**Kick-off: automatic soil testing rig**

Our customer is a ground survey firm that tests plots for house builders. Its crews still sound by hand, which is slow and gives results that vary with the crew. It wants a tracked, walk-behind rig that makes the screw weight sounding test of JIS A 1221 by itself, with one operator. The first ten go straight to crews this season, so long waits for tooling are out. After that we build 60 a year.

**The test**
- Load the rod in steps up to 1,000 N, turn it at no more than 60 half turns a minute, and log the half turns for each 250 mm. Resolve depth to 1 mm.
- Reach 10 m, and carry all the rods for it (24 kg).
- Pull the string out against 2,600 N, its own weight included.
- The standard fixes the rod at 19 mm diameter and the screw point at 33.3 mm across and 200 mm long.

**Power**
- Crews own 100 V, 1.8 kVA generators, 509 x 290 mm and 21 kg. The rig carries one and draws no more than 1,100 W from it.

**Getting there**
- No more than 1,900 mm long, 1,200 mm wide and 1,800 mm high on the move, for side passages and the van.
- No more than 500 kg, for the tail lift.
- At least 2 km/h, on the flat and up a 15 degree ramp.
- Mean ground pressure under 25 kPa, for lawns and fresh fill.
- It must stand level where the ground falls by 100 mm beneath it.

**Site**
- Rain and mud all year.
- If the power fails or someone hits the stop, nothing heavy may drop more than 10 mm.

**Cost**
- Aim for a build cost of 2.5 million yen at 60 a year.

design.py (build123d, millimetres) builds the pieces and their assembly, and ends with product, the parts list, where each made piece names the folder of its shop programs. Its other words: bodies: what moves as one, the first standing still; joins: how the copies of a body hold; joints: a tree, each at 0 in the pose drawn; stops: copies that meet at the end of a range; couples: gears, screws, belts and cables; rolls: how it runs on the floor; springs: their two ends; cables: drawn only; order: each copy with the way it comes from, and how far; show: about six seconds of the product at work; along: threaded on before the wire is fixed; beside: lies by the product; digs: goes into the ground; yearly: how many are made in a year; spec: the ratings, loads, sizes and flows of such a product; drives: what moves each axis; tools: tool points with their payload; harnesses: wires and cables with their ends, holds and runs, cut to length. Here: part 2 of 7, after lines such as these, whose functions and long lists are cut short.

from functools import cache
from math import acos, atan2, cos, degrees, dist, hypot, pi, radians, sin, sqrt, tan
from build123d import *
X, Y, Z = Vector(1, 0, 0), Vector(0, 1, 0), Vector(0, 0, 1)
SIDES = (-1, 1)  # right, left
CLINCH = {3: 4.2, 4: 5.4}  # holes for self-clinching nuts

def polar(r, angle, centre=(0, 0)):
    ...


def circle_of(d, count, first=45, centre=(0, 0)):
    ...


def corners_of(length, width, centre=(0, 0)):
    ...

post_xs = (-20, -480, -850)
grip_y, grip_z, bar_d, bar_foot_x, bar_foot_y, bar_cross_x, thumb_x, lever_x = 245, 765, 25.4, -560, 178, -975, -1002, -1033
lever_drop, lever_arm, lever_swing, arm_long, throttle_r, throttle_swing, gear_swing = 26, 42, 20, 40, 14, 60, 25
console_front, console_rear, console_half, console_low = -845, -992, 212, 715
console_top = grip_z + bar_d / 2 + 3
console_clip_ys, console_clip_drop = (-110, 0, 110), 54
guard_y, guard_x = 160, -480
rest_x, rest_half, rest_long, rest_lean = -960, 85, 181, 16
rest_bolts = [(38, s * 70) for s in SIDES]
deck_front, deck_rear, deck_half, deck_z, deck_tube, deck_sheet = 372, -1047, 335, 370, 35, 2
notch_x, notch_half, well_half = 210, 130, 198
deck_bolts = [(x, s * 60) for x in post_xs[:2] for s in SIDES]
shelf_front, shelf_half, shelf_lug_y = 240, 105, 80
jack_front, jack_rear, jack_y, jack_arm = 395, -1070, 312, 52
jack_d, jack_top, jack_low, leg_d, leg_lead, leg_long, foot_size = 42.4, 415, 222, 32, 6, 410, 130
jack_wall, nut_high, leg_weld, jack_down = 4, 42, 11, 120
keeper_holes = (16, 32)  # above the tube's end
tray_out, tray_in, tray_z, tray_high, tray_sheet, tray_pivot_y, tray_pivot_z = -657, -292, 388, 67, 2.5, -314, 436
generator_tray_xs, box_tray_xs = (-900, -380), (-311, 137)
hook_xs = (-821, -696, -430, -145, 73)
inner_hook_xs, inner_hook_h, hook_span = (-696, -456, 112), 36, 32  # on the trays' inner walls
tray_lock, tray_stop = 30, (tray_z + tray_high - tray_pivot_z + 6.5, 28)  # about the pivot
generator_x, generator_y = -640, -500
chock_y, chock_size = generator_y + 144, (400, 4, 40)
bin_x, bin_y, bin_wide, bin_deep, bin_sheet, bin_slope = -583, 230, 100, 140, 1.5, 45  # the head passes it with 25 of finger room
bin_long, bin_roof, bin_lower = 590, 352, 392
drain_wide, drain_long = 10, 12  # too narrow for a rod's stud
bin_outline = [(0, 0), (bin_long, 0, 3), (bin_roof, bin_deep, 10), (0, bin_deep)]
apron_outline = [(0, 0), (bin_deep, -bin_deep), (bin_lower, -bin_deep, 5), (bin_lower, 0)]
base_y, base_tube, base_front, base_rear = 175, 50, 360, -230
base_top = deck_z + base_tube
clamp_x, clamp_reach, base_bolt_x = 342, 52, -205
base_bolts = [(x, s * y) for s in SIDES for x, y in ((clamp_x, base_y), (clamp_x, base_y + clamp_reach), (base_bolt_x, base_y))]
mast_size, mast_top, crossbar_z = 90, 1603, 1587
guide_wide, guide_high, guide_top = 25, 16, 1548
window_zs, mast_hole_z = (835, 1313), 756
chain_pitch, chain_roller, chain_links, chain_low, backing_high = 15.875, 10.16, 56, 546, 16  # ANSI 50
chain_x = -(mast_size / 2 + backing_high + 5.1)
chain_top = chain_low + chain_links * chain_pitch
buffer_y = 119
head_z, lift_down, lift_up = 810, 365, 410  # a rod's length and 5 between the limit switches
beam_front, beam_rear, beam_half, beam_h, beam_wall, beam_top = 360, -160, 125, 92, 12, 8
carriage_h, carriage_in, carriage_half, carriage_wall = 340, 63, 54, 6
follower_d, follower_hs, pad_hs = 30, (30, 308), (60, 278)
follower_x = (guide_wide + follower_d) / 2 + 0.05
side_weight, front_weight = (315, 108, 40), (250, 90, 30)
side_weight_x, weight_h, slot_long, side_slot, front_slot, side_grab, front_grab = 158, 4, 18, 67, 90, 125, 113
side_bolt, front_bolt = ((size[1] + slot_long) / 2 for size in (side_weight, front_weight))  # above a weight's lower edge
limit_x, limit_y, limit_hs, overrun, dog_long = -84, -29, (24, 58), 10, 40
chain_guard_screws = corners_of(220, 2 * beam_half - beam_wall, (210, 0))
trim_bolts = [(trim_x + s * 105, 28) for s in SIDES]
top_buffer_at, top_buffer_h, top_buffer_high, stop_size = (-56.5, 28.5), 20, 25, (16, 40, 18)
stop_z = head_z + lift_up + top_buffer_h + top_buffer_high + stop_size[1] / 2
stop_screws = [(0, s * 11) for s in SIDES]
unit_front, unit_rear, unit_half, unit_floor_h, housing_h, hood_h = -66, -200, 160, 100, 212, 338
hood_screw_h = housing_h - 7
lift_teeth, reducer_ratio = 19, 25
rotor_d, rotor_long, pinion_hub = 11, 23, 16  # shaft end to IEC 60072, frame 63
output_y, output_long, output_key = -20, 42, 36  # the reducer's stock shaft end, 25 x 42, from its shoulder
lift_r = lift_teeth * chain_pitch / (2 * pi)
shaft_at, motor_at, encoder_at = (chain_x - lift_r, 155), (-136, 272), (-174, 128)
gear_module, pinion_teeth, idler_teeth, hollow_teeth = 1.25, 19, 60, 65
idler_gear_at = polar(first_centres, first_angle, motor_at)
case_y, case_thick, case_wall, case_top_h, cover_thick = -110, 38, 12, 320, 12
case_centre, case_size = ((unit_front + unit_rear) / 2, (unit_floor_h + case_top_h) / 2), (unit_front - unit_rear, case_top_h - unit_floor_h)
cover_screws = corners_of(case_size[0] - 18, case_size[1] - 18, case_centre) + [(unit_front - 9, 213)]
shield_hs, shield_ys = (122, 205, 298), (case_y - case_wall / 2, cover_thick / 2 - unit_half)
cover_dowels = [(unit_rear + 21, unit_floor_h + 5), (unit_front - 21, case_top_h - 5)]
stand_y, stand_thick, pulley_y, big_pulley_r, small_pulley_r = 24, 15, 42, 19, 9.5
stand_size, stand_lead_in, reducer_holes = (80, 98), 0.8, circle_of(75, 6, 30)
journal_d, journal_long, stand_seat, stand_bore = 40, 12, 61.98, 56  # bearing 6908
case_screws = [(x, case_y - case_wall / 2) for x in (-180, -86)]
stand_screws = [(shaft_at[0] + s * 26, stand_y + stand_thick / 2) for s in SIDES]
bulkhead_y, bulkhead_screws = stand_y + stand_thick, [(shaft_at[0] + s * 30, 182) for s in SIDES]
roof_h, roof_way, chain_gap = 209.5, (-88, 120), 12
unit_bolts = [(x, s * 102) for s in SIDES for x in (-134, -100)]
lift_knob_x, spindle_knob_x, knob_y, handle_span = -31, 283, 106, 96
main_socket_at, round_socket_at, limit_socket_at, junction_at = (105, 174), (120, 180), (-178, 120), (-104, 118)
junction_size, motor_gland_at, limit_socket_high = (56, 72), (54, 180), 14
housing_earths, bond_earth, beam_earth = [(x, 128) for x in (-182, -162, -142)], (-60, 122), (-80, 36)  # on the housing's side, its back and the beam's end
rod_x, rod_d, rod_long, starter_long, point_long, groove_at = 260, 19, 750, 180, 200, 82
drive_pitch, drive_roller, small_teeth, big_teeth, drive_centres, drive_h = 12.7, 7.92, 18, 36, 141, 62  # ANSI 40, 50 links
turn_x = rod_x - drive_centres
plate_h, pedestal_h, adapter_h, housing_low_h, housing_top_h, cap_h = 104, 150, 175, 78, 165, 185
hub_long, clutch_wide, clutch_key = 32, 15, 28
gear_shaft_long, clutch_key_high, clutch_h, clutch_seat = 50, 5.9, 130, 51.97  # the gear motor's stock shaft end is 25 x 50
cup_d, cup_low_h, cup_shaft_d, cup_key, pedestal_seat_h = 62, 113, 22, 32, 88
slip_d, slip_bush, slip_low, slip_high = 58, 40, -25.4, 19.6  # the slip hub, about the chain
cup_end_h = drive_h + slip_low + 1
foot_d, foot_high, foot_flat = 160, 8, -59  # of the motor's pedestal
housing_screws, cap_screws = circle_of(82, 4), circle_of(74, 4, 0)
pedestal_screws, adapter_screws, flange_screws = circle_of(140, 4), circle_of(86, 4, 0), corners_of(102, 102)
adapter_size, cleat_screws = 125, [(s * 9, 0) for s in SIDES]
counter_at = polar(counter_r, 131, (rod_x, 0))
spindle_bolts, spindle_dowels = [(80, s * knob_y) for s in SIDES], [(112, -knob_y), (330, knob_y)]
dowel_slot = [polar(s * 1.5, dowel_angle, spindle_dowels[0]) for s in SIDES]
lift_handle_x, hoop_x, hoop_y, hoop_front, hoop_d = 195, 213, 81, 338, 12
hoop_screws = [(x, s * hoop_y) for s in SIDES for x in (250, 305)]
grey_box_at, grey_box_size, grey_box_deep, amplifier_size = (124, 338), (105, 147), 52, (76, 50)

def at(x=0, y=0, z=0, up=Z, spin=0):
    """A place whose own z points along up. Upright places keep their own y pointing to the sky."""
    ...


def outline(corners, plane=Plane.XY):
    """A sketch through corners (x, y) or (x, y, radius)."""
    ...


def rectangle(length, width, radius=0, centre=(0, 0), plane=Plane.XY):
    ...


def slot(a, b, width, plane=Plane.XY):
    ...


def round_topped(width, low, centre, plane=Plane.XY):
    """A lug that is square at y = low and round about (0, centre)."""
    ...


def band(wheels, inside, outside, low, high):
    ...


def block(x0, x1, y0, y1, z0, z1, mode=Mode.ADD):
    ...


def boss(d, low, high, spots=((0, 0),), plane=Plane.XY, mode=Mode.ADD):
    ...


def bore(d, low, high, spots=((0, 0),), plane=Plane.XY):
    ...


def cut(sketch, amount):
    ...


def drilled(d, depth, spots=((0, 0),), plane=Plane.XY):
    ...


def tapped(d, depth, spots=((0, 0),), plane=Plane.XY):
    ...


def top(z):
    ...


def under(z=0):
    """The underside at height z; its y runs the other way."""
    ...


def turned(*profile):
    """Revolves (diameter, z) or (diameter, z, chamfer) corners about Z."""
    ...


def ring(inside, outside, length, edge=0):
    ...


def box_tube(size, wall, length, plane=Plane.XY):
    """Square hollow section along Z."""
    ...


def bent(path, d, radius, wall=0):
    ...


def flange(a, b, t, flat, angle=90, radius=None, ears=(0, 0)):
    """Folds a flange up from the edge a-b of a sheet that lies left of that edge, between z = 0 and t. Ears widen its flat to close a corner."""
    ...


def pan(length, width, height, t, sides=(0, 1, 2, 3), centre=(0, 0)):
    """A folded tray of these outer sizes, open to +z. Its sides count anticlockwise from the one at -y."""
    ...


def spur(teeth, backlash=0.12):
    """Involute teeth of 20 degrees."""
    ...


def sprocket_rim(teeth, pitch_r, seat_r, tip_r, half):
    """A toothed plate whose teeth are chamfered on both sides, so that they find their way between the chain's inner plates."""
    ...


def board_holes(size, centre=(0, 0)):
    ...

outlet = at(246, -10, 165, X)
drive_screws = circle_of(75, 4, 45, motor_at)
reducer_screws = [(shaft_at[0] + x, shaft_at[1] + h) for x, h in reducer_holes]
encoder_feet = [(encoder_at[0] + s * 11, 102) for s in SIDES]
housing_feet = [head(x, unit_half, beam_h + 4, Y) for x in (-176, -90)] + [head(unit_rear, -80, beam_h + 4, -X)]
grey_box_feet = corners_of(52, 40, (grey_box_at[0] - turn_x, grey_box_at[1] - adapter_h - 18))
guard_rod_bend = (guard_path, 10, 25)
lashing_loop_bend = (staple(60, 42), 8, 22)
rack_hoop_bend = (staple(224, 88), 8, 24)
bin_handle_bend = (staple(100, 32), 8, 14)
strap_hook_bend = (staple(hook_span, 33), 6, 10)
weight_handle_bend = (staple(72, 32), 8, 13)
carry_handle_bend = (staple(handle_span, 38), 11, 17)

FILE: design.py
def make_gear_lever():
    with BuildPart() as part:
        extrude(slot((0, 0), (0, -120), 16, Plane.XZ.offset(-24.1)), 4)
        boss(18, -165, -110, [(0, 22)])
        bore(8.1, -25, -20, plane=Plane.XZ)
        bore(3, -25, -20, [(0, -arm_long)], Plane.XZ)
    return part.part


def make_engine_stop():
    with BuildPart() as part:
        extrude(rectangle(36, 36, 5, (0, 12)), 14, both=True)
        cut(slot((0, 0), (0, -30), bar_d, top(-14)), 28)
        boss(22, -40, -30, plane=Plane.XZ)
    return part.part


def make_console():
    with BuildPart() as part:
        extrude(outline([(0, -console_half), (console_front - console_rear - 32, -console_half, 8), (console_front - console_rear - 32, console_half, 8), (0, console_half)]), 3)
        flange((0, console_half), (0, -console_half), 3, console_top - console_low - 32, radius=29)
        bore(6.6, 0, 3, [(console_front - 32 - bar_cross_x, s * 170) for s in SIDES])
        bore(6.6, 0, 3, [(console_front - 32 - rest_x - x, y) for x, y in rest_bolts])
        bore(6.6, -33, -28, [(y, console_clip_drop) for y in console_clip_ys], Plane.YZ)
    return part.part


def make_cable_clip():
    with BuildPart() as part:
        block(-6, 6, -7, 13, 0, 2)
        boss(7.6, -6, 6, [(13, 4)], Plane.YZ)
        bore(5.2, -6, 6, [(13, 4)], Plane.YZ)
        bore(6.6, 0, 2)
    return part.part


def make_guard_rod():
    with BuildPart() as part:
        bent(*guard_rod_bend)
    return part.part


def make_guard_foot():
    with BuildPart() as part:
        extrude(rectangle(30, 60, 5, (0, -14)), 4)
        bore(6.6, 0, 4, [(0, -30)])
    return part.part


def make_engine_hood():
    with BuildPart() as part:
        extrude(rectangle(170, 2 * guard_y + 20, 8, (-115, 0)), 2)
        bore(5.5, 0, 2, [(-90, 50 + s * 22) for s in SIDES])
    return part.part


def make_cable_saddle():
    with BuildPart() as part:
        extrude(round_topped(28, 0, 16, Plane.YZ), 10, both=True)
        extrude(rectangle(20, 58, 4), 4)
        bore(18, -10, 10, [(0, 16)], Plane.YZ)
        bore(5.5, 0, 4, [(0, s * 22) for s in SIDES])
    return part.part


def make_rest_foot():
    with BuildPart() as part:
        extrude(rectangle(76, 2 * rest_half + 40, 5, (18, 0)), 4)
        bore(6.6, 0, 4, rest_bolts)
    return part.part


def make_rest_post():
    with BuildPart() as part:
        box_tube(25, 1.5, rest_long + 10, top(-10))
        split(bisect_by=Plane((0, 0, 0), z_dir=(-sin(radians(rest_lean)), 0, cos(radians(rest_lean)))))
    return part.part


def make_rest_rung():
    with BuildPart() as part:
        box_tube(19, 1.5, 2 * rest_half - 25)
    return part.part


def make_rest_bar():
    with BuildPart() as part:
        extrude(outline([(-15, -105, 4), (15, -105, 4), (15, 185), (-15, 185)]), 4)
        flange((15, 185), (-15, 185), 4, 34)
        bore(8, 0, 4, [(0, 130)])
    return part.part


def make_wing_screw():
    with BuildPart() as part:
        turned((0, -12), (8, -12, 0.6), (8, 0), (15, 0), (12, 9), (0, 9))
        extrude(outline([(-5, 1), (5, 1), (20, 14, 3), (15, 21, 3), (0, 8), (-15, 21, 3), (-20, 14, 3)], Plane.XZ), 1.5, both=True)
    return part.part


# ---- Deck
def make_deck_plate():
    with BuildPart() as part:
        half = [(deck_rear, deck_half - 2), (deck_front, deck_half - 2), (deck_front, notch_half, 6), (notch_x, notch_half, 3)]
        extrude(outline(half + [(c[0], -c[1], *c[2:]) for c in half[::-1]]), deck_sheet)
        cut(outline([(x, y, 6) for x, y in corners_of(510, 2 * well_half, (-755, 0))]), deck_sheet)
        cut(rectangle(post_xs[0] - base_bolt_x - deck_tube, 280, 6, ((post_xs[0] + base_bolt_x) / 2, 0)), deck_sheet)
        bore(11, 0, deck_sheet, deck_bolts + base_bolts)
        bore(6.6, 0, deck_sheet, [(guard_x + 30, s * guard_y) for s in SIDES])
    return part.part


def make_deck_side():
    with BuildPart() as part:
        box_tube(deck_tube, 3, deck_front - deck_rear)
    return part.part


def make_deck_cross():
    with BuildPart() as part:
        half = deck_half - deck_tube
        box_tube(deck_tube, 2.5, 2 * half)
        bore(20, -20, 20, [(0, half + y) for _, y in deck_bolts[:2]], Plane.XZ)
    return part.part


def make_base_bearer():
    with BuildPart() as part:
        half = deck_half - deck_tube
        box_tube(deck_tube, 2.5, 2 * half)  # takes the mast's rear bolts
        bore(20, -20, 20, [(0, half + s * base_y) for s in SIDES], Plane.XZ)
    return part.part


def make_nose_tie():
    with BuildPart() as part:
        inner = notch_half + 3
        box_tube(deck_tube, 2.5, deck_half - deck_tube - inner)  # takes the mast's front bolts
        bore(20, -20, 20, [(0, y - inner) for _, y in base_bolts[3:5]], Plane.XZ)
    return part.part


def make_deck_sleeve():
    with BuildPart() as part:
        ring(11, 19.9, deck_tube)  # welded flush through both walls
    return part.part


def make_deck_nose():
    with BuildPart() as part:
        block(6, deck_half - deck_tube - notch_half, -deck_tube / 2, deck_tube / 2, 0, 3)
        flange((6, deck_tube / 2), (6, -deck_tube / 2), 3, deck_front - notch_x - 6)
    return part.part


def make_deck_shelf():
    with BuildPart() as part:
        extrude(outline([(notch_x - deck_tube, -shelf_half), (shelf_front, -shelf_half, 4), (shelf_front, shelf_half, 4), (notch_x - deck_tube, shelf_half)]), 6)
    return part.part


def make_shelf_lug():
    with BuildPart() as part:
        extrude(outline([(-22, 34), (-22, -24, 5), (22, -24, 5), (22, 34)]), 6)
        bore(10, 0, 6)
    return part.part


def make_eye_plate():
    with BuildPart() as part:
        extrude(round_topped(96, 0, 82), 10)
        bore(38, 0, 10, [(0, 82)])
    return part.part


def make_lashing_loop():
    with BuildPart() as part:
        bent(*lashing_loop_bend)
    return part.part


def make_ring_post():
    with BuildPart() as part:
        block(-15, 15, -6, 6, 0, 58)
    return part.part


def make_pole_ring():
    with BuildPart() as part:
        ring(jack_d - 10, jack_d, 34)
        bore(8, -30, 0, [(0, 17)], Plane.XZ)
    return part.part


def make_jack_lug():
    with BuildPart() as part:
        extrude(round_topped(42, -23, 0), 6)
        bore(10.5, 0, 6)
    return part.part


def make_tray_lug():
    with BuildPart() as part:
        low = deck_z - tray_pivot_z
        extrude(outline([(-19, low), (36, low), (36, 42, 6), (-19, 42, 6)]), 6)
        bore(10.5, 0, 6)
        bore(8, 0, 6, [(0, tray_lock), tray_stop])
    return part.part


def make_tray_arm():
    with BuildPart() as part:
        high = tray_z - deck_z
        extrude(outline([(14, 0), (14, high - 5), (-15, high - 5), (-21, high), (-86, high), (-86, 0, 4)]), 20)  # under the tray's end wall, stepped for the swing of its heel
    return part.part


def make_rack_hoop():
    with BuildPart() as part:
        bent(*rack_hoop_bend)
    return part.part


def make_rack_rail():
    with BuildPart() as part:
        boss(6, 0, 216)
    return part.part


# ---- Rod bin: x runs up its slope
def make_bin_side():
    with BuildPart() as part:
        extrude(outline(bin_outline), bin_sheet)
    return part.part


def make_apron_side():
    with BuildPart() as part:
        extrude(outline(apron_outline), bin_sheet)
    return part.part


def drains():
    """Notches in a sheet's two lowest corners, through the bend if it has one there, let rain out."""
    for y in (0, bin_wide - drain_wide):
        block(-1, drain_long, y, y + drain_wide, -1, drain_long, Mode.SUBTRACT)


def make_bin_floor():
    with BuildPart() as part:
        block(3, bin_long - 12, 0, bin_wide, 0, bin_sheet)
        flange((3, bin_wide), (3, 0), bin_sheet, bin_deep - 3 - bin_sheet)
        drains()
    return part.part


def make_bin_roof():
    with BuildPart() as part:
        block(0, bin_roof - 4, 0, bin_wide, 0, bin_sheet)
    return part.part


def make_bin_apron():
    with BuildPart() as part:
        block(0, bin_lower - bin_deep - 5, 0, bin_wide, 0, bin_sheet)
    return part.part


def make_bin_handle():
    with BuildPart() as part:
        bent(*bin_handle_bend)
    return part.part


def edge_trim(strip, lip, side, floor):
    """A rubber channel round a mouth of the bin: a strip on each side and a lip across, less the sheets that they grip."""
    across = bin_wide + 2 * bin_sheet
    extrude(outline(lip), -across)
    for z in (-bin_sheet, -across):
        extrude(outline(strip, top(z - 1.5)), bin_sheet + 3)
        cut(outline(side, top(z)), bin_sheet)
    cut(outline(floor, top(-bin_sheet)), -bin_wide)


def make_bin_trim():
    with BuildPart() as part:
        strip = [(bin_long - 24, -3), (bin_long + 8, -3, 3), (bin_roof + 12, bin_deep - 4), (bin_roof + 4, bin_deep - 18)]
        edge_trim(strip, corners_of(20, 4.5, (bin_long - 14, -0.75)), bin_outline, corners_of(40, bin_sheet, (bin_long - 32, bin_sheet / 2)))
    return part.part


def make_apron_trim():
    with BuildPart() as part:
        strip = corners_of(16, bin_deep - 2, (bin_lower - 5, -bin_deep / 2 - 4))
        edge_trim(strip, corners_of(16, 6, (bin_lower - 5, -bin_deep)), apron_outline, corners_of(40, bin_sheet, (bin_lower - 25, bin_sheet / 2 - bin_deep)))
    return part.part


def make_pocket_side():
    with BuildPart() as part:
        extrude(outline([(0, 0), (84, 84), (84, 222, 14), (-122, 222, 14), (-122, 122, 3)]), bin_sheet)
    return part.part


def make_pocket_back():
    with BuildPart() as part:
        block(0, 122 * sqrt(2) - 1.25, 0, bin_wide, 0, bin_sheet)
        flange((122 * sqrt(2) - 1.25, 0), (122 * sqrt(2) - 1.25, bin_wide), bin_sheet, 84, 45)
        drains()
    return part.part


def make_pocket_front():
    with BuildPart() as part:
        block(0, bin_wide, 0, 124, 0, bin_sheet)
    return part.part


# ---- Jacks
def make_jack_tube():
    with BuildPart() as part:
        ring(jack_d - 2 * jack_wall, jack_d, jack_top - jack_low)
        bore(4, -30, 0, [(0, z) for z in keeper_holes], Plane.YZ)
    return part.part


def make_jack_ear():
    with BuildPart() as part:
        extrude(round_topped(36, jack_d / 2 - jack_arm, 0), 12)
        bore(10.5, 0, 12)
    return part.part


def make_jack_leg():
    with BuildPart() as part:
        extrude(rectangle(foot_size, foot_size, 16), 6)
        bore(11, 0, 6, corners_of(90, 90))
        stake = jack_low + jack_down
        crests = [(d, z + rise) for z in range(leg_weld + 4, stake - leg_lead, leg_lead) for d, rise in ((leg_d, 0), (leg_d - 4, 2), (leg_d, 4))]  # its rolled thread as rings
        turned((0, 6), (leg_d + 8, 6), (leg_d + 4, leg_weld), (leg_d, leg_weld), *crests, (leg_d, leg_long, 1), (22, leg_long), (22, 12), (0, 12))
        block(-16.7, 16.7, -2.5, 2.5, stake, stake + 6)  # staked, so that the nut can't run off
        bore(22, 12, leg_long)
    return part.part


def make_jack_nut():
    with BuildPart() as part:
        boss(13, -78, 78, [(0, -15)], Plane.YZ)
        turned((0, -nut_high), (38, -nut_high), (42, -24), (42, -4), (52, -4), (52, 6, 1), (jack_d + 0.4, 6), (jack_d + 0.4, 0), (0, 0))
        bore(leg_d, -nut_high, 0)
    return part.part


def make_jack_keeper():
    with BuildPart() as part:
        wall, back = -jack_d / 2, -jack_d / 2 - 12
        extrude(outline([(wall, 40), (back, 40, 3), (back, -8, 2), (-22, -8), (-22, -4.2), (-26.5, -4.2), (-26.5, 7), (wall, 7)]), 8)  # hooks under the nut's cup, so that a raised jack stays in its tube
        bore(4.5, back, wall, [(z, 4) for z in keeper_holes], Plane.YZ)
    return part.part


def make_locking_pin():
    with BuildPart() as part:
        turned((0, -70), (8, -70, 1.5), (8, -8), (13, -8), (13, 0, 1.5), (0, 0))
    return part.part


# ---- Trays, generator and straps
def tray(xs):
    pan(xs[1] - xs[0], tray_in - tray_out, tray_high, tray_sheet, centre=((xs[1] - xs[0]) / 2, (tray_in - tray_out) / 2))
    bore(10.5, 0, xs[1] - xs[0], [(tray_pivot_y - tray_out, tray_pivot_z - tray_z)], Plane.YZ)
    bore(8.5, 0, xs[1] - xs[0], [(tray_pivot_y - tray_lock - tray_out, tray_pivot_z - tray_z)], Plane.YZ)
    bore(6.1, 0, tray_sheet, [(x - xs[0], y) for x in hook_xs if xs[0] < x < xs[1] for y in (14, 14 + hook_span)])
    bore(6.1, 0, tray_sheet, [(x - xs[0], inner_hook_h + s * hook_span / 2) for x in inner_hook_xs if xs[0] < x < xs[1] for s in SIDES], Plane.XZ.offset(tray_out - tray_in))


def make_generator_tray():
    with BuildPart() as part:
        tray(generator_tray_xs)
        cut(rectangle(340, 170, 20, (260, 157)), tray_sheet)
    return part.part


def make_box_tray():
    with BuildPart() as part:
        tray(box_tray_xs)
        for x0, x1 in ((31, 98), (182, 409)):
            cut(outline([(x0, 80), (x0, 23, 6), (x1, 23, 6), (x1, 80)], Plane.XZ), -tray_sheet)
        cut(rectangle(190, 210, 20, (213, 187)), tray_sheet)
    return part.part


def make_strap_hook():
    with BuildPart() as part:
        bent(*strap_hook_bend)
    return part.part


def make_tray_chock():
    with BuildPart() as part:
        block(-chock_size[0] / 2, chock_size[0] / 2, 0, chock_size[1], 0, chock_size[2])  # keeps the generator from sliding inward
    return part.part


@cache
def generator_body():
    """The generator's whole case, and the part of it between its two end covers."""
    rows = [(8, 486, 268, 36), (40, 503, 285, 42), (120, 509, 290, 45), (190, 507, 289, 45), (245, 497, 283, 46), (290, 478, 268, 48), (320, 450, 238, 50), (337, 420, 195, 50), (345, 385, 140, 45)]  # z, length, width, corner
    body = Solid.make_loft([rectangle(l, w, r, plane=top(z)).face().outer_wire() for z, l, w, r in rows], ruled=True)
    middle = outline([(-218, 0), (200, 0), (200, 225, 300), (168, 330), (112, 334), (112, 430), (-190, 430), (-196, 322), (-218, 225, 300)], Plane.XZ.offset(-200)).face()
    return body, Solid.extrude(middle, -400 * Y)


def make_generator():
    with BuildPart() as part:
        body, middle = generator_body()
        add(body & middle)
        grip = outline([(-211, 310), (-160, 397, 40), (85, 397, 30), (111, 310)], Plane.XZ.offset(-24)).face() - outline([(-145, 332), (-125, 371, 16), (55, 371, 16), (66, 332)], Plane.XZ.offset(-24)).face()
        handle = Solid.extrude(grip, -48 * Y)
        add(handle.fillet(8, [e for f in handle.faces().filter_by(Axis.Y) for e in f.edges() if e.center().Z > 335]) & middle)
        boss(44, 0, 9, corners_of(368, 200, (-9, 0)))
        side = Plane.XZ.offset(150)
        cut(rectangle(76, 98, 10, (133, 172), side), -34)  # starter recess
        cut(slot((-115, 281), (-70, 281), 26, side), -34)  # choke recess
        block(-100, -88, -130, -116, 275, 287)  # choke lever
        cut(rectangle(26, 52, 5, (176, 84), side), -11)
        block(169, 183, -144, -139, 68, 88)  # economy switch
        bore(58, -11, 0, [(128, 80)], side)
        cut([slot((-170, 92 + 13 * k), (-122, 92 + 13 * k), 6, side) for k in range(9)], -12)
        for x0, x1, z0, z1, deep in ((-215, 196, 220, 223, 9), (-182, -179, 45, 220, 8), (76, 79, 45, 220, 8), (-182, -179, 223, 288, 17), (76, 79, 223, 288, 17)):
            block(x0, x1, -150, deep - 150, z0, z1, Mode.SUBTRACT)  # seams of the service cover
    return part.part


def mains_pins():
    """Two blades and an earth pin to JIS C 8303."""
    return Sketch([rectangle(1.5, 6.3, 0, (s * 6.35, 3)) for s in SIDES] + [Pos(0, -9) * Face(Wire.make_circle(2.4))])


def cover_screw_wells(x):
    """Four sunk screws in the corners of a generator's end cover."""
    plane = Plane(at(x, 0, 130, (x, 0, 0)))
    bore(14, 6, 50, corners_of(244, 150), plane)
    boss(9, 6, 9, corners_of(244, 150), plane)


def make_generator_front():
    with BuildPart() as part:
        body, middle = generator_body()
        add((body - middle).solids().sort_by(Axis.X)[-1])
        cut(rectangle(190, 170, 14, (0, 130), Plane.YZ.offset(242)), 20)  # outlet panel
        cut(rectangle(180, 62, 10, (0, 256), Plane.YZ.offset(237)), 20)
        for y in (-10, 45):
            extrude(rectangle(38, 64, 4, (y, 160), Plane.YZ.offset(242)), 4)
        boss(14, 242, 247, [(-65, 190), (-65, 160), (-65, 130), (-30, 80), (10, 80), (55, 80)], Plane.YZ)
        boss(66, 330, 357, [(150, 0)])
        cover_screw_wells(216)
        cut(outlet * mains_pins(), -18)
        add(middle, mode=Mode.SUBTRACT)
    return part.part


def make_generator_back():
    with BuildPart() as part:
        body, middle = generator_body()
        add((body - middle).solids().sort_by(Axis.X)[0])
        cut([slot((-75, 70 + 20 * k), (75, 70 + 20 * k), 10, Plane.YZ.offset(-244)) for k in range(9)], -20)
        cover_screw_wells(-226)
    return part.part


def make_fuel_cap():
    with BuildPart() as part:
        turned((0, 0), (60, 0), (60, 22, 4), (26, 22), (22, 32, 2), (0, 32))
        bore(9, 0, 22, circle_of(64, 12))
    return part.part


def make_starter_grip():
    with BuildPart() as part:
        extrude(rectangle(75, 97, 10), 3)
        extrude(slot((-16, 28), (-4, -28), 20), 28)
    return part.part


def make_engine_switch():
    with BuildPart() as part:
        boss(50, 0, 4)
        extrude(slot((-6, -17), (6, 17), 11), 8)
    return part.part


def strap(path, edges, thick=2):
    """A flat rubber strap: it runs along path (y, z), outside it, and lies between the edges (x, z) as seen from the side."""
    with BuildSketch(Plane.YZ) as section:
        with BuildLine():
            offset(Polyline(*path), thick, side=Side.LEFT)
        make_face()
    extrude(section.sketch, 400, both=True)
    extrude(outline(edges, Plane.XZ), 400, both=True, mode=Mode.INTERSECT)


def knots(outer_x, inner_x):
    """A strap's two ends, each knotted round a leg of a hook."""
    outer = [(outer_x - generator_x, tray_out + 14 - generator_y)]
    inner, wall = [(inner_x - generator_x, inner_hook_h + hook_span / 2 - tray_sheet)], Plane.XZ.offset(generator_y - tray_in)
    boss(18, -20, -6, outer)
    bore(6, -40, 0, outer)
    boss(18, -15, -1, inner, wall)
    bore(6, -16, 1, inner, wall)


over_generator = [(-145, 190), (-141.5, 245), (-134, 290), (-119, 320), (-20, 397), (20, 397), (119, 320), (134, 290), (208, 65), (208, 34)]
round_tray = [(-135, -12), (-157, -3), (-157, 65)]


def make_generator_strap():
    with BuildPart() as part:
        strap(round_tray + over_generator, [(-66, -40), (-46, -40), (-46, 420), (-66, 420)])
        knots(hook_xs[1], inner_hook_xs[0])
    return part.part


def make_cross_strap():
    with BuildPart() as part:
        strap(round_tray + over_generator, [(199, -40), (221, -40), (221, 0), (70, 290), (-14, 420), (-38, 420), (47, 290), (199, 0)])
        knots(hook_xs[2], inner_hook_xs[1])
    return part.part


# ---- Mast and base
def make_base_tube():
    with BuildPart() as part:
        box_tube(base_tube, 2.3, base_front - base_rear)
        bore(20, -30, 30, [(0, x - base_rear) for x in (clamp_x, base_bolt_x)], Plane.XZ)
        bore(12, -30, 0, [(0, 290 - base_rear)], Plane.XZ)
    return part.part


def make_crush_sleeve():
    with BuildPart() as part:
        ring(11, 19.9, base_tube)  # welded flush through both walls
    return part.part


def make_base_tie():
    with BuildPart() as part:
        box_tube(30, 2, 2 * base_y - base_tube)
    return part.part


def make_base_plate():
    with BuildPart() as part:
        extrude(rectangle(190, 2 * base_y - base_tube, 0, (8, 0)), 15)
        bore(8, 0, 15, [(0, s * buffer_y) for s in SIDES])
        bore(20, 0, 15)  # drains the mast
    return part.part


def make_mast():
    with BuildPart() as part:
        box_tube(mast_size, 4, mast_top - base_top)
        for z in window_zs:
            cut(rectangle(72, 50, 10, (0, z - base_top), Plane.YZ.offset(38)), 10)
        bore(22, 38, 48, [(0, mast_hole_z - base_top)], Plane.YZ)
        bore(10, 38, 48, [(s * 25, mast_hole_z - base_top) for s in SIDES], Plane.YZ)
        bore(6, -48, -38, [(top_buffer_at[1], stop_z + z - base_top) for _, z in stop_screws], Plane.YZ)
        bore(22.5, -50, 50, [(0, crossbar_z - base_top)], Plane.XZ)
    return part.part


def make_mast_cap():
    with BuildPart() as part:
        extrude(rectangle(mast_size - 2, mast_size - 2, 7), 6)
        bore(6, 0, 6)
    return part.part


def make_mast_rail():
    with BuildPart() as part:
        extrude(rectangle(guide_wide, guide_high), guide_top - base_top)  # bright drawn flat bar
    return part.part


def make_crossbar():
    with BuildPart() as part:
        turned((0, -216), (22, -216, 2), (22, 216, 2), (0, 216))
    return part.part


def make_chain_backing():
    with BuildPart() as part:
        extrude(rectangle(backing_high, 8), chain_top - chain_low - 30)
    return part.part


def make_chain_anchor():
    with BuildPart() as part:
        extrude(outline([(0, -18), (0, 18), (-31, 18, 3), (-31, -18, 3)]), 12)
        cut(slot((chain_x + mast_size / 2, 0), (-40, 0), 10.5), 12)
    return part.part


def make_limit_dog():
    with BuildPart() as part:
        block(-7.5, 7.5, -6, 6, -dog_long / 2, dog_long / 2)
    return part.part


def make_lift_chain():
    with BuildPart() as part:
        long = chain_top - chain_low
        waist = [(7.4 - 1.6 * (k % 2), k * chain_pitch / 2) for k in range(-1, 2 * chain_links + 2)]
        for y in (-8.8, 4.8):
            extrude(outline(waist + [(-x, z) for x, z in waist[::-1]], Plane.XZ.offset(y)), 4)
        boss(chain_roller, -4.8, 4.8, [(0, k * chain_pitch) for k in range(chain_links + 1)], Plane.XZ)
        for end, way in ((0, -1), (long, 1)):
            block(-6, 6, -4.8, 4.8, end, end + way * 14)
            boss(10, end + way * 14, end + way * 62)
    return part.part


def make_buffer():
    with BuildPart() as part:
        turned((0, -14), (8, -14, 0.6), (8, 0), (30, 0), (30, 25, 3), (0, 25))
    return part.part


def make_stop_block():
    with BuildPart() as part:
        extrude(rectangle(*stop_size[:2]), stop_size[2])  # ends the head's way up
        bore(6.6, 0, stop_size[2], stop_screws)
        bore(11, stop_size[2] - 6.5, stop_size[2], stop_screws)
    return part.part


def make_base_clamp():
    with BuildPart() as part:
        with BuildSketch(Plane.YZ):
            add(outline([(-22, 54), (29.5, 54, 8), (29.5, 4, 4), (68, 4), (68, 0), (25.5, 0, 8), (25.5, 50, 4), (-22, 50)]))
        extrude(amount=17, both=True)
        bore(11, 45, 60)
        bore(11, 0, 4, [(0, clamp_reach)])
    return part.part


def make_eye_bolt():
    with BuildPart() as part:
        turned((0, -170), (10, -170, 0.8), (10, 0), (24, 0), (20, 7), (0, 7))
        with Locations(at(0, 0, 23, X)):
            Torus(16, 4)
    return part.part


# ---- Head frame
def make_beam_side():
    with BuildPart() as part:
        block(beam_rear, beam_front, 0, beam_h - beam_top, 0, beam_wall)
        bore(10, 0, beam_wall, [(side_weight_x + s * side_slot, weight_h + side_bolt) for s in SIDES])
        bore(20, 0, beam_wall, [(s * follower_x, follower_hs[0]) for s in SIDES])
        bore(8, 0, beam_wall, trim_bolts)
        tapped(5, 10, [(x, beam_wall / 2) for x, _ in chain_guard_screws[:2]], Plane.XZ)
    return part.part


def make_beam_end():
    with BuildPart() as part:
        block(beam_wall - beam_half, beam_half - beam_wall, 0, beam_h - beam_top, 0, beam_wall)
        bore(10, 0, beam_wall, [(s * front_slot, weight_h + front_bolt) for s in SIDES])
        bore(4, 0, beam_wall, [beam_earth])
        cut(rectangle(110, 36, 10, (0, (beam_h - beam_top) / 2)), beam_wall)
    return part.part


def make_beam_web():
    with BuildPart() as part:
        block(beam_wall - beam_half, beam_half - beam_wall, 0, beam_h - beam_top, 0, 8)
    return part.part

def mast_way(grow):
    """The opening round mast, chain and dogs."""
    half = [(47 + grow, 47 + grow, 3), (16, 47 + grow, 1), (16, 63, 1), (-16, 63, 1), (-16, 47 + grow, 1), (-47 - grow, 47 + grow, 3), (-47 - grow, 38), (-80, 38, 4)]
    return outline(half + [(c[0], -c[1], *c[2:]) for c in half[::-1]])


def make_beam_top():
    with BuildPart() as part:
        block(beam_rear, beam_front, -beam_half, beam_half, 0, beam_top)
        cut(rectangle(2 * carriage_half + 0.4, 2 * (carriage_in + carriage_wall) + 0.4, 12), beam_top)
        cut(mast_way(0), beam_top)
        cut(rectangle(272, 172, 30, (208, 0)), beam_top)  # passes the chain drive
        bore(8, 0, beam_top, spindle_bolts + [(x, s * knob_y) for s in SIDES for x in (lift_knob_x, spindle_knob_x)])
        bore(5.98, 0, beam_top, spindle_dowels)
        bore(9, 0, beam_top, unit_bolts)
    return part.part


def make_carriage_side():
    with BuildPart() as part:
        pan(2 * carriage_half, carriage_h - 4, 31, carriage_wall, (1, 3), (0, carriage_h / 2 + 2))
        bore(12.02, 0, carriage_wall, [(s * follower_x, h) for s in SIDES for h in follower_hs] + [(0, h) for h in pad_hs])
    return part.part


def make_carriage_front():
    with BuildPart() as part:
        block(-38, 38, 0, carriage_h - beam_h, 0, carriage_wall)
    return part.part


def make_carriage_cap():
    with BuildPart() as part:
        extrude(rectangle(119, 148, 10, (-3.5, 0)), 6)
        cut(mast_way(1), 6)
    return part.part


def make_limit_bracket():
    with BuildPart() as part:
        extrude(outline([(-16, 6, 5), (16, 6, 5), (16, beam_h - beam_top), (-16, beam_h - beam_top)]), 6)
        bore(12, 0, 6, [(0, h) for h in limit_hs])
    return part.part


def make_buffer_seat():
    with BuildPart() as part:
        extrude(outline([(-47.5, 20, 2), (-47.5, 38), (-carriage_half, 38), (-carriage_half, 57), (-68, 57, 4), (-68, 20, 4)]), 12)
        bore(5, 0, 12, [top_buffer_at])
    return part.part


def make_top_buffer():
    with BuildPart() as part:
        turned((0, -10), (5, -10, 0.5), (5, 0), (16, 0), (16, top_buffer_high, 1.5), (0, top_buffer_high))
    return part.part


def make_follower_stud():
    with BuildPart() as part:
        turned((0, -15), (21, -15), (21, -14), (16, -14), (16, -1.5), (21, -1.5), (21, 0), (12, 0), (12, 17, 0.8), (0, 17))
        cut(outline(circle_of(6.9, 6), top(12)), 5)
    return part.part


def make_follower_roller():
    with BuildPart() as part:
        turned((16.05, -13.95), (follower_d, -13.95, 0.6), (follower_d, -1.55, 0.6), (16.05, -1.55))
    return part.part


def make_slide_pad():
    with BuildPart() as part:
        turned((0, -1.85), (22, -1.85, 0.6), (22, -0.5), (12.1, -0.5), (12.1, 5.5, 0.6), (0, 5.5))  # runs on the rail's face
    return part.part


def make_pad_shim():
    with BuildPart() as part:
        ring(12.15, 18, 0.5)  # chosen from 0.1 to 1 to set the pad's play
    return part.part


def make_proximity_switch():
    with BuildPart() as part:
        boss(12, -28, 14)
        extrude(outline(circle_of(19, 6, 0)), 4)
    return part.part


def weight(size, slot_x, bolt, grab_x):
    """A flat bar with two sunk slots for its screws, and holes for two handles."""
    long, high, thick = size
    extrude(rectangle(long, high, 0, (0, high / 2)), thick)
    for s in SIDES:
        cut(slot((s * slot_x, bolt - slot_long), (s * slot_x, bolt), 19, top(18)), thick)
    bore(11, 0, thick, [(s * slot_x, bolt) for s in SIDES])
    bore(5.5, 0, thick, corners_of(2 * grab_x, 72, (0, high / 2)))
    bore(10, 0, thick - 20, corners_of(2 * grab_x, 72, (0, high / 2)))


def make_side_weight():
    with BuildPart() as part:
        weight(side_weight, side_slot, side_bolt, side_grab)
    return part.part


def make_front_weight():
    with BuildPart() as part:
        weight(front_weight, front_slot, front_bolt, front_grab)
    return part.part


def make_weight_handle():
    with BuildPart() as part:
        bent(*weight_handle_bend)
        tapped(5, 12, [(s * 36, 0) for s in SIDES], under())
    return part.part


def make_carry_handle():
    with BuildPart() as part:
        bent(*carry_handle_bend)
        tapped(6, 15, [(s * handle_span / 2, 0) for s in SIDES], under())
    return part.part


def make_handle_backing():
    with BuildPart() as part:
        extrude(rectangle(handle_span + 20, 24, 3), 3)  # spreads a handle's load over the sheet
        bore(6.6, 0, 3, [(s * handle_span / 2, 0) for s in SIDES])
    return part.part


def make_clamp_block():
    with BuildPart() as part:
        block(-20, 20, -11, 11, 0, 20)
        bore(8.5, 0, 20)
    return part.part


def make_clamp_knob():
    with BuildPart() as part:
        turned((0, -40), (8, -40, 0.6), (8, 0), (12, 0), (12, 13), (30, 13, 0.5), (30, 18, 0.8), (0, 18))
        bore(1.6, 13, 18, circle_of(30.8, 24))
    return part.part


# ---- Lift unit
def make_lift_base():
    with BuildPart() as part:
        ears = [[(unit_front - 2, s * (knob_y - 18), 2), (lift_knob_x + 22, s * (knob_y - 18), 4), (lift_knob_x + 22, s * (knob_y + 16), 4), (unit_front - 2, s * (knob_y + 16), 2)] for s in SIDES]
        extrude(outline([(unit_rear + 2, -unit_half, 3), (unit_front - 2, -unit_half, 3), *ears[0][::-1], *ears[1], (unit_front - 2, unit_half - 2, 3), (unit_rear + 2, unit_half - 2, 3)]), 8)
        cut(rectangle(30, 44, 4, (unit_front, 0)), 8)
        bore(9, 0, 8, [(lift_knob_x, s * knob_y) for s in SIDES])
        bore(8, 0, 8, unit_bolts)
        bore(16, 0, 8, [limit_socket_at])
        bore(5, 0, 8, encoder_feet)
        bore(3, 0, 8, board_holes(junction_size, junction_at))
        bore(7, 0, 8, stand_screws)  # the stand finds its place on the shaft before its screws are tightened
        bore(12, 0, 3.6, stand_screws)
        with Locations(*[at(x, y, 0, -Z) for x, y in case_screws]):
            CounterSinkHole(3.3, 6.72, 8, 90)
        for place in housing_feet:
            tapped(4, 10, plane=Plane(Pos(0, 0, -head_z - beam_h) * place).offset(-2))
    return part.part


def make_gear_case():
    with BuildPart() as part:
        extrude(rectangle(*case_size, 0, case_centre), case_thick)
        rear, front, low, high = unit_rear + 5, unit_front - 5, unit_floor_h + 9, case_top_h - 9
        cut(outline([(rear, low, 32), (front, low, 32), (front, 165, 60), (-98, high, 20), (rear, high, 32)], top(case_wall)), case_thick)
        bore(60.02, 0, case_wall, [motor_at])  # spigot of the IEC B14 face FT75
        bore(26.02, 0, case_wall, [shaft_at])
        bore(31.98, case_wall - 9, case_wall, [shaft_at])  # bearing 6002
        bore(12, 0, case_wall, [idler_gear_at])
        bore(5.5, 0, case_wall, drive_screws)
        bore(10, case_wall - 5.5, case_wall, drive_screws)
        bore(6.6, 0, case_wall, reducer_screws)
        bore(11, case_wall - 6.5, case_wall, reducer_screws)
        tapped(5, 12, cover_screws, top(case_thick))
        drilled(3.98, 10, cover_dowels, top(case_thick))
        tapped(6, 14, [(x, case_y - y) for x, y in case_screws], Plane.XZ.offset(-unit_floor_h))
        tapped(4, 10, [(h, case_wall / 2) for h in shield_hs], Plane.YZ.offset(unit_front))
    return part.part


def make_gear_cover():
    with BuildPart() as part:
        extrude(rectangle(*case_size, 0, case_centre), cover_thick)
        bore(27.98, 0, 8, [shaft_at])  # bearing 6001
        bore(22, 0, 9, [shaft_at])
        bore(12.1, 0, 7, [idler_gear_at])
        bore(4.02, 0, cover_thick, cover_dowels)
        bore(5.5, 0, cover_thick, cover_screws)
        tapped(4, 10, [(h, cover_thick / 2) for h in shield_hs], Plane.YZ.offset(unit_front))
        with Locations(*[at(case_centre[0] + s * handle_span / 2, 180, 0, -Z) for s in SIDES]):
            CounterSinkHole(3.3, 6.72, cover_thick, 90)
    return part.part


def fins_and_cowl(low, high, end, flats):
    """Cooling grooves in the corners and on some flats of a motor's frame, 116 across, and its screwed-on fan cowl with a grille."""
    corners = [Rot(0, 0, 90 * q) * Pos(20, 20) * Rot(0, 0, a) * Pos(36, 0) for q in range(4) for a in range(20, 71, 10)]
    with Locations(*[place * Pos(0, 0, (low + high) / 2) for place in corners + [Rot(0, 0, a) * Pos(56, y) for a in flats for y in range(-24, 25, 8)]]):
        Box(8, 3.5, high - low - 8, mode=Mode.SUBTRACT)
    cowl = Solid.extrude(rectangle(120, 120, 40, plane=top(high)), Z * (end - high))
    add(cowl.fillet(12, cowl.edges().group_by(Axis.Z)[-1]))
    for r in (18, 28, 38):
        arc = Solid.revolve(rectangle(6, 6, 0, (r, end), Plane.XZ).face(), 76, Axis.Z)
        add([Rot(0, 0, 7 + 90 * q) * arc for q in range(4)], mode=Mode.SUBTRACT)
    for x, y in corners_of(40, 40):
        boss(7, 39, 42, plane=Plane(at(x, y, high + 10, (x, y, 0))))


def make_lift_motor():
    with BuildPart() as part:
        boss(60, -2.5, 0)
        bore(46, -2.5, 0)
        extrude(rectangle(116, 116, 38), 160)
        bore(rotor_d + 4.1, -3, 60)
        tapped(5, 12, circle_of(75, 4), under())
        fins_and_cowl(26, 160, 245, (90, 180, 270))
        extrude(rectangle(62, 76, 8, (4, 105), Plane.YZ.offset(48)), 52)  # terminal box
        boss(18, 143, 155, [(82, 4)])
    return part.part


def make_lift_rotor():
    with BuildPart() as part:
        turned((0, -60), (rotor_d + 4, -60), (rotor_d + 4, 0), (rotor_d, 0), (rotor_d, rotor_long, 0.6), (0, rotor_long))
        block(3, 7, -2, 2, 3.5, 19.5)  # its key, DIN 6885 4 x 4 x 16
    return part.part


def make_motor_pinion():
    with BuildPart() as part:
        extrude(spur(pinion_teeth), 18, dir=Z)
        turned((0, -pinion_hub), (20, -pinion_hub, 0.5), (20, 0), (0, 0))  # the hub reaches back to the shaft's shoulder
        bore(rotor_d + 0.03, -pinion_hub, 18)
        block(0, rotor_d / 2 + 1.8, -2, 2, -pinion_hub, 18, Mode.SUBTRACT)
    return part.part


def make_idler_gear():
    with BuildPart() as part:
        extrude(spur(idler_teeth), 18, dir=Z)
        bore(25, 0, 18)
        bore(27.98, 0, 8)
        bore(27.98, 10, 18)
    return part.part


def make_idler_pin():
    with BuildPart() as part:
        turned((0, 0), (12.03, 0, 0.8), (12.03, 11), (16, 11), (16, 15), (12, 15), (12, 43, 0.8), (0, 43))
    return part.part


def make_idler_collar():
    with BuildPart() as part:
        ring(12.1, 16, 4, 0.3)
    return part.part


def make_idler_shim():
    with BuildPart() as part:
        ring(12.05, 17, 2)
    return part.part


def make_hollow_gear():
    with BuildPart() as part:
        extrude(spur(hollow_teeth), 22, dir=Z)
        bore(34.98, 0, 22)
    return part.part


def make_lift_clutch_outer():
    with BuildPart() as part:
        ring(21.1, 35, 11, 0.5)
    return part.part


def make_lift_clutch_inner():
    with BuildPart() as part:
        ring(14.98, 21, 11, 0.5)
    return part.part


def make_clutch_shim():
    with BuildPart() as part:
        ring(15.05, 20, 2)
    return part.part


def key_seat(width, low, high, floor, angle=0):
    """A round-ended key seat along Z, on the side that faces angle."""
    cut(slot((0, low + width / 2), (0, high - width / 2), width, Plane(at(*polar(floor, angle), 0, (*polar(1, angle), 0)))), 10)


def parallel_key(width, high, long):
    extrude(slot((0, width / 2), (0, long - width / 2), width, Plane.YZ), high)


def make_transmission_shaft():
    with BuildPart() as part:
        turned((0, 0), (12, 0, 0.6), (12, 25), (15, 25, 0.4), (15, 63, 0.4), (12, 63), (12, 71, 0.6), (0, 71))
        key_seat(4, 4, 20, 3.5)
    return part.part


def make_shaft_key():
    with BuildPart() as part:
        parallel_key(4, 4, 16)
    return part.part


def make_reducer():
    with BuildPart() as part:
        turned((22.1, -2), (26, -2), (26, 0), (90, 0, 1), (90, 84, 2), (60, 84), (60, 88), (30.1, 88), (30.1, 31), (22.1, 31))
        tapped(6, 13, reducer_holes, under())
    return part.part


def make_reducer_input():
    with BuildPart() as part:
        boss(22, -30.95, 0)
        bore(12.02, -26, 0)
        block(0, 7.8, -2, 2, -26, 0, Mode.SUBTRACT)
    return part.part


def make_reducer_output():
    with BuildPart() as part:
        shoulder, end = -output_y, -output_y - output_long
        turned((0, end), (25, end, 0.8), (25, shoulder), (30, shoulder), (30, 79), (0, 79))
        extrude(slot((0, end + 7), (0, end + output_key - 1), 8, Plane.YZ.offset(8.5)), 7)  # its key, DIN 6885 A 8 x 7 x 36
    return part.part


def make_lift_sprocket():
    with BuildPart() as part:
        end = -stand_y - journal_long  # the hub's own journal runs in the outboard bearing
        sprocket_rim(lift_teeth, lift_r, chain_roller / 2 + 0.15, lift_r + 4.6, 4.3)
        turned((0, end), (journal_d, end, 0.8), (journal_d, -stand_y), (46, -stand_y, 0.5), (46, -output_y, 1), (0, -output_y))
        bore(25.03, end, -output_y)
        block(0, 15.8, -4, 4, end, -output_y, Mode.SUBTRACT)
    return part.part


def make_pulley_stub():
    with BuildPart() as part:
        end = pulley_y + 14 - stand_y - journal_long
        turned((0, -13), (25, -13, 0.8), (25, 0), (34, 0), (34, 2), (20, 2), (20, end, 0.8), (0, end))  # carries only the depth encoder's pulley
    return part.part


def make_bearing_stand():
    with BuildPart() as part:
        extrude(rectangle(*stand_size, 0, (shaft_at[0], unit_floor_h + stand_size[1] / 2)), stand_thick)
        bore(stand_bore, 0, stand_thick, [shaft_at])
        bore(stand_seat, stand_thick - journal_long, stand_thick, [shaft_at])
        chamfer(part.edges().filter_by(GeomType.CIRCLE).sort_by(Axis.Z)[-1], stand_lead_in)
        bore(5, 0, stand_thick, bulkhead_screws)
        tapped(6, 14, [(x, stand_thick / 2) for x, _ in stand_screws], Plane.XZ.offset(-unit_floor_h))
    return part.part


def timing_pulley(r, bore_d):
    turned((bore_d, 0), (2 * r + 4, 0), (2 * r + 4, 1.5), (2 * r, 1.5), (2 * r, 8.5), (2 * r + 4, 8.5), (2 * r + 4, 10), (bore_d + 10, 10), (bore_d + 10, 14), (bore_d, 14))


def make_shaft_pulley():
    with BuildPart() as part:
        timing_pulley(big_pulley_r, 20)
    return part.part


def make_encoder_pulley():
    with BuildPart() as part:
        timing_pulley(small_pulley_r, 6)
    return part.part


def make_encoder_belt():
    with BuildPart() as part:
        band([(*shaft_at, big_pulley_r), (*encoder_at, small_pulley_r)], 0, 1.2, -3, 3)
    return part.part


def make_encoder_bracket():
    with BuildPart() as part:
        extrude(outline([(-21, -24), (21, -24), (21, 21, 8), (-21, 21, 8)]), 2)
        flange((-21, -24), (21, -24), 2, 44)
        bore(20.2, 0, 2)
        bore(3.4, 0, 2, circle_of(30, 3, 90))
        cut([slot((s * 11 - 2, 42), (s * 11 + 2, 42), 5.5, Plane.XZ.offset(20)) for s in SIDES], 10)  # to tension the belt
    return part.part


def make_depth_encoder():
    with BuildPart() as part:
        turned((6.05, 2), (20, 2), (20, 0), (38, 0), (38, -32, 1), (0, -32), (0, -15), (6.05, -15))
        tapped(3, 6, circle_of(30, 3, 90))
    return part.part


def make_encoder_shaft():
    with BuildPart() as part:
        boss(6, -15, 20)
    return part.part


def make_lift_housing():
    with BuildPart() as part:
        front, rear = unit_front - 4, unit_rear + 4
        block(rear, front, beam_h, housing_h, 0, 2)
        flange((front, beam_h), (front, housing_h), 2, unit_half - 4 - stand_y)
        flange((rear, housing_h), (rear, beam_h), 2, unit_half - 4 - case_y)
        block(front, unit_front, beam_h, unit_floor_h + 1, unit_half - knob_y - 19, unit_half, Mode.SUBTRACT)
        bore(6.6, 0, 2, [(case_centre[0] + s * handle_span / 2, 190) for s in SIDES])
        bore(36, 0, 2, [(-100, 156)])
        bore(4, 0, 2, housing_earths)
        bore(4.5, 0, 2, [(x, beam_h + 4) for x in (-176, -90)])
        back, fore = Plane.ZY.offset(-unit_rear), Plane.ZY.offset(-unit_front)
        socket, plug = [(unit_half - y, h) for y, h in (main_socket_at, round_socket_at)]
        cut(rectangle(52, 35, 3, socket, back), -2)  # size 6B cut-out
        bore(CLINCH[4], -2, 0, corners_of(70, 32, socket) + [(y, hood_screw_h) for y in (20, 70)], back)
        bore(4.5, -2, 0, [(unit_half + 80, beam_h + 4)], back)
        bore(4, -2, 0, [(unit_half - bond_earth[0], bond_earth[1])], back)
        bore(12.2, -2, 0, [(unit_half - motor_gland_at[0], motor_gland_at[1])], back)
        bore(24, 0, 2, [plug], fore)
        bore(CLINCH[3], 0, 2, corners_of(28, 28, plug), fore)
        bore(CLINCH[4], 0, 2, [(y, hood_screw_h) for y in (20, 70)], fore)
    return part.part


def make_lift_roof():
    with BuildPart() as part:
        front, rear, side = unit_front - 2, unit_rear + 2, unit_half - 2  # under the motor
        notch = [(front, -chain_gap), (front - 8, -chain_gap, 2), (front - 8, chain_gap, 2), (front, chain_gap)]
        extrude(outline([(rear, case_y), (front, case_y), *notch, (front, side, 2), (rear, side, 2)]), 1.5)
        bore(20, 0, 1.5, [roof_way])
    return part.part


def across_housing(inset, low, high, mode=Mode.ADD):
    """The housing's inner section, less an inset at its walls and roof."""
    block(unit_rear + 2 + inset, unit_front - 2 - inset, unit_floor_h, roof_h - inset, low, high, mode)


def make_bulkhead():
    with BuildPart() as part:
        across_housing(3, 0, 2)  # shuts the wiring off from the sprocket's room
        bore(21, 0, 2, [shaft_at])
        bore(5.5, 0, 2, bulkhead_screws)
    return part.part


def make_bulkhead_seal():
    with BuildPart() as part:
        across_housing(0, -1.5, 3.5)
        across_housing(7, -1.5, 3.5, Mode.SUBTRACT)
        across_housing(3, 0, 2, Mode.SUBTRACT)
    return part.part


def make_lift_shield():
    with BuildPart() as part:
        extrude(outline([(-unit_half, unit_floor_h + 1), (-chain_gap, unit_floor_h + 1), (-chain_gap, housing_h, 3), (case_y, housing_h), (case_y, case_top_h), (-unit_half, case_top_h)]), 2)
        bore(4.5, 0, 2, [(y, h) for y in shield_ys for h in shield_hs])
    return part.part


def make_vented_hood():
    with BuildPart() as part:
        front, rear, low, high = unit_front - 1.5, unit_rear + 1.5, housing_h - 12, hood_h - 3
        face = [(rear, low), (front, low), (front, high), (rear + 21, high), (rear, high - 36)]
        extrude(outline(face), 1.5)
        for k, ears in ((1, (0, 2)), (2, (2, 1.3)), (3, (1.3, 0.9)), (4, (0.9, 0))):
            a, b = Vector(face[k]), Vector(face[(k + 1) % 5])
            relief = 0.8 * (b - a).normalized()
            flange(tuple(a + relief * (k > 1))[:2], tuple(b - relief * (k < 4))[:2], 1.5, 84, ears=ears)
        cut([rectangle(44, 5, 1, (x, 238 + 10.5 * k)) for x in (-103, -161) for k in range(5)], 1.5)
        bore(4.5, unit_rear - 2, unit_front + 2, [(hood_screw_h, y + 1.5) for y in (20, 70)], Plane.YZ)
    return part.part


def make_roof_grommet():
    with BuildPart() as part:
        turned((5.6, -4), (19, -4), (22, -1.5), (20, -1.5), (20, 0), (24, 0), (24, 1, 0.5), (5.6, 1))
    return part.part


def make_service_plug():
    with BuildPart() as part:
        turned((0, -5), (35, -5), (38, -2), (36, -2), (36, 0), (46, 0), (46, 4, 2), (0, 4))
    return part.part


# ---- Rotation unit
def make_spindle_plate():
    with BuildPart() as part:
        extrude(rectangle(292, 240, 10, (206, 0)), 12)
        bore(70, 0, 12, [(rod_x, 0), (turn_x, 0)])
        bore(6.6, 0, 12, [(rod_x + x, y) for x, y in housing_screws])
        bore(9, 0, 12, spindle_bolts + [(spindle_knob_x, s * knob_y) for s in SIDES])
        bore(6.1, 0, 12, spindle_dowels[1:])
        cut(slot(*dowel_slot, 6.1), 12)  # it takes up any error in the dowels' pitch
        bore(6, 0, 12, hoop_screws + [(turn_x + x, y) for x, y in pedestal_screws])
        bore(12, 0, 12, [counter_at])
        with Locations(*[at(x, y, 0, -Z) for x, y in corners_of(handle_span, 2 * knob_y, (lift_handle_x, 0))]):
            CounterSinkHole(3.2, 6.72, 12, 90)
    return part.part


def make_motor_pedestal():
    with BuildPart() as part:
        high, seat, floor = pedestal_h - plate_h, pedestal_seat_h - plate_h, cup_low_h - 3 - plate_h
        turned((41, seat - 3), (69.95, seat - 3, 1), (69.95, 0), (foot_d, 0, 0.5), (foot_d, foot_high, 0.5), (102, foot_high), (102, high, 0.5), (69.95, high), (69.95, high + 4, 0.5),
               (cup_d + 2, high + 4, 0.5), (cup_d + 2, floor), (49, floor), (49, seat + 13), (46.98, seat + 12), (46.98, seat), (41, seat))  # bearing 6005
        block(-foot_d, foot_flat, -foot_d, foot_d, 0, foot_high, Mode.SUBTRACT)
        bore(6.6, 0, foot_high, pedestal_screws)
        tapped(6, 14, adapter_screws, top(high))
    return part.part


def make_motor_adapter():
    with BuildPart() as part:
        high = adapter_h - pedestal_h
        extrude(rectangle(adapter_size, adapter_size), high)
        bore(70, 0, high)
        bore(6.6, 0, high, adapter_screws)
        bore(11, 5, high, adapter_screws)
        tapped(8, 16, flange_screws, top(high))
        tapped(4, 10, cleat_screws, Plane(at(0, -adapter_size / 2, 8, -Y)))
    return part.part


def make_adapter_cleat():
    with BuildPart() as part:
        extrude(rectangle(32, 12), 8)
        bore(4.5, 0, 8, cleat_screws)
    return part.part


def make_chuck_motor():
    with BuildPart() as part:
        boss(69.95, -4, 0)
        extrude(rectangle(124, 124, 12), 14)
        extrude(outline([(*corner, 14) for corner in circle_of(124, 8, 22.5)], top(14)), 38)  # gear head
        extrude(rectangle(116, 116, 38, plane=top(52)), 136)
        extrude(rectangle(62, 90, 4, (grey_box_at[0] - turn_x, grey_box_at[1] - adapter_h), Plane.XZ.offset(-44)), -18)  # pad of the terminal box
        extrude(rectangle(44, 18, 2, (grey_box_at[0] - turn_x, grey_box_at[1] - adapter_h - 18), Plane.XZ.offset(-62)), -16)  # terminal board
        for x, h in grey_box_feet:
            tapped(5, 12, plane=Plane(at(x, 62, h, Y)))
        bore(9, 0, 14, flange_screws)
        bore(30.1, -4, 50)
        bore(36.1, 42, 50)  # the output shaft's locating bearing
        fins_and_cowl(71, 188, 240, (0, 180, 270))
    return part.part


def make_chuck_motor_shaft():
    with BuildPart() as part:
        turned((0, -gear_shaft_long), (25, -gear_shaft_long, 0.8), (25, 0), (30, 0), (30, 42), (36, 42), (36, 50), (0, 50))
        key_seat(8, 2 - gear_shaft_long, -8, 8.5)  # DIN 6885-1, 4 deep
    return part.part


def make_clutch_cup():
    with BuildPart() as part:
        rim, floor, step, collar = clutch_h + 2 * clutch_wide + 1, adapter_h - gear_shaft_long - 2, drive_h + slip_high + 1, pedestal_seat_h + 12
        # It takes the two clutches on the gear motor's shaft, and carries the drive down through the pedestal's bearing to the slip hub
        turned((0, cup_end_h), (cup_shaft_d, cup_end_h, 0.8), (cup_shaft_d, step), (25, step, 0.5), (25, collar), (31, collar), (31, cup_low_h), (cup_d, cup_low_h, 1), (cup_d, rim, 0.5),
               (clutch_seat, rim, 0.8), (clutch_seat, clutch_h), (46, clutch_h), (46, floor), (0, floor))
        tapped(8, 20, plane=under(cup_end_h))
        key_seat(6, cup_end_h + 6, cup_end_h + 6 + cup_key, 7.5)
    return part.part


def make_clutch_spacer():
    with BuildPart() as part:
        ring(25.1, 31, pedestal_seat_h - drive_h - slip_high, 0.3)
    return part.part


def make_chuck_clutch_outer():
    with BuildPart() as part:
        ring(33.1, 52, clutch_wide, 0.6)
    return part.part


def make_chuck_clutch_inner():
    with BuildPart() as part:
        ring(25.01, 33, clutch_wide, 0.6)
        block(0, 14.5, -4, 4, 0, clutch_wide, Mode.SUBTRACT)  # keyway to DIN 6885-3
    return part.part
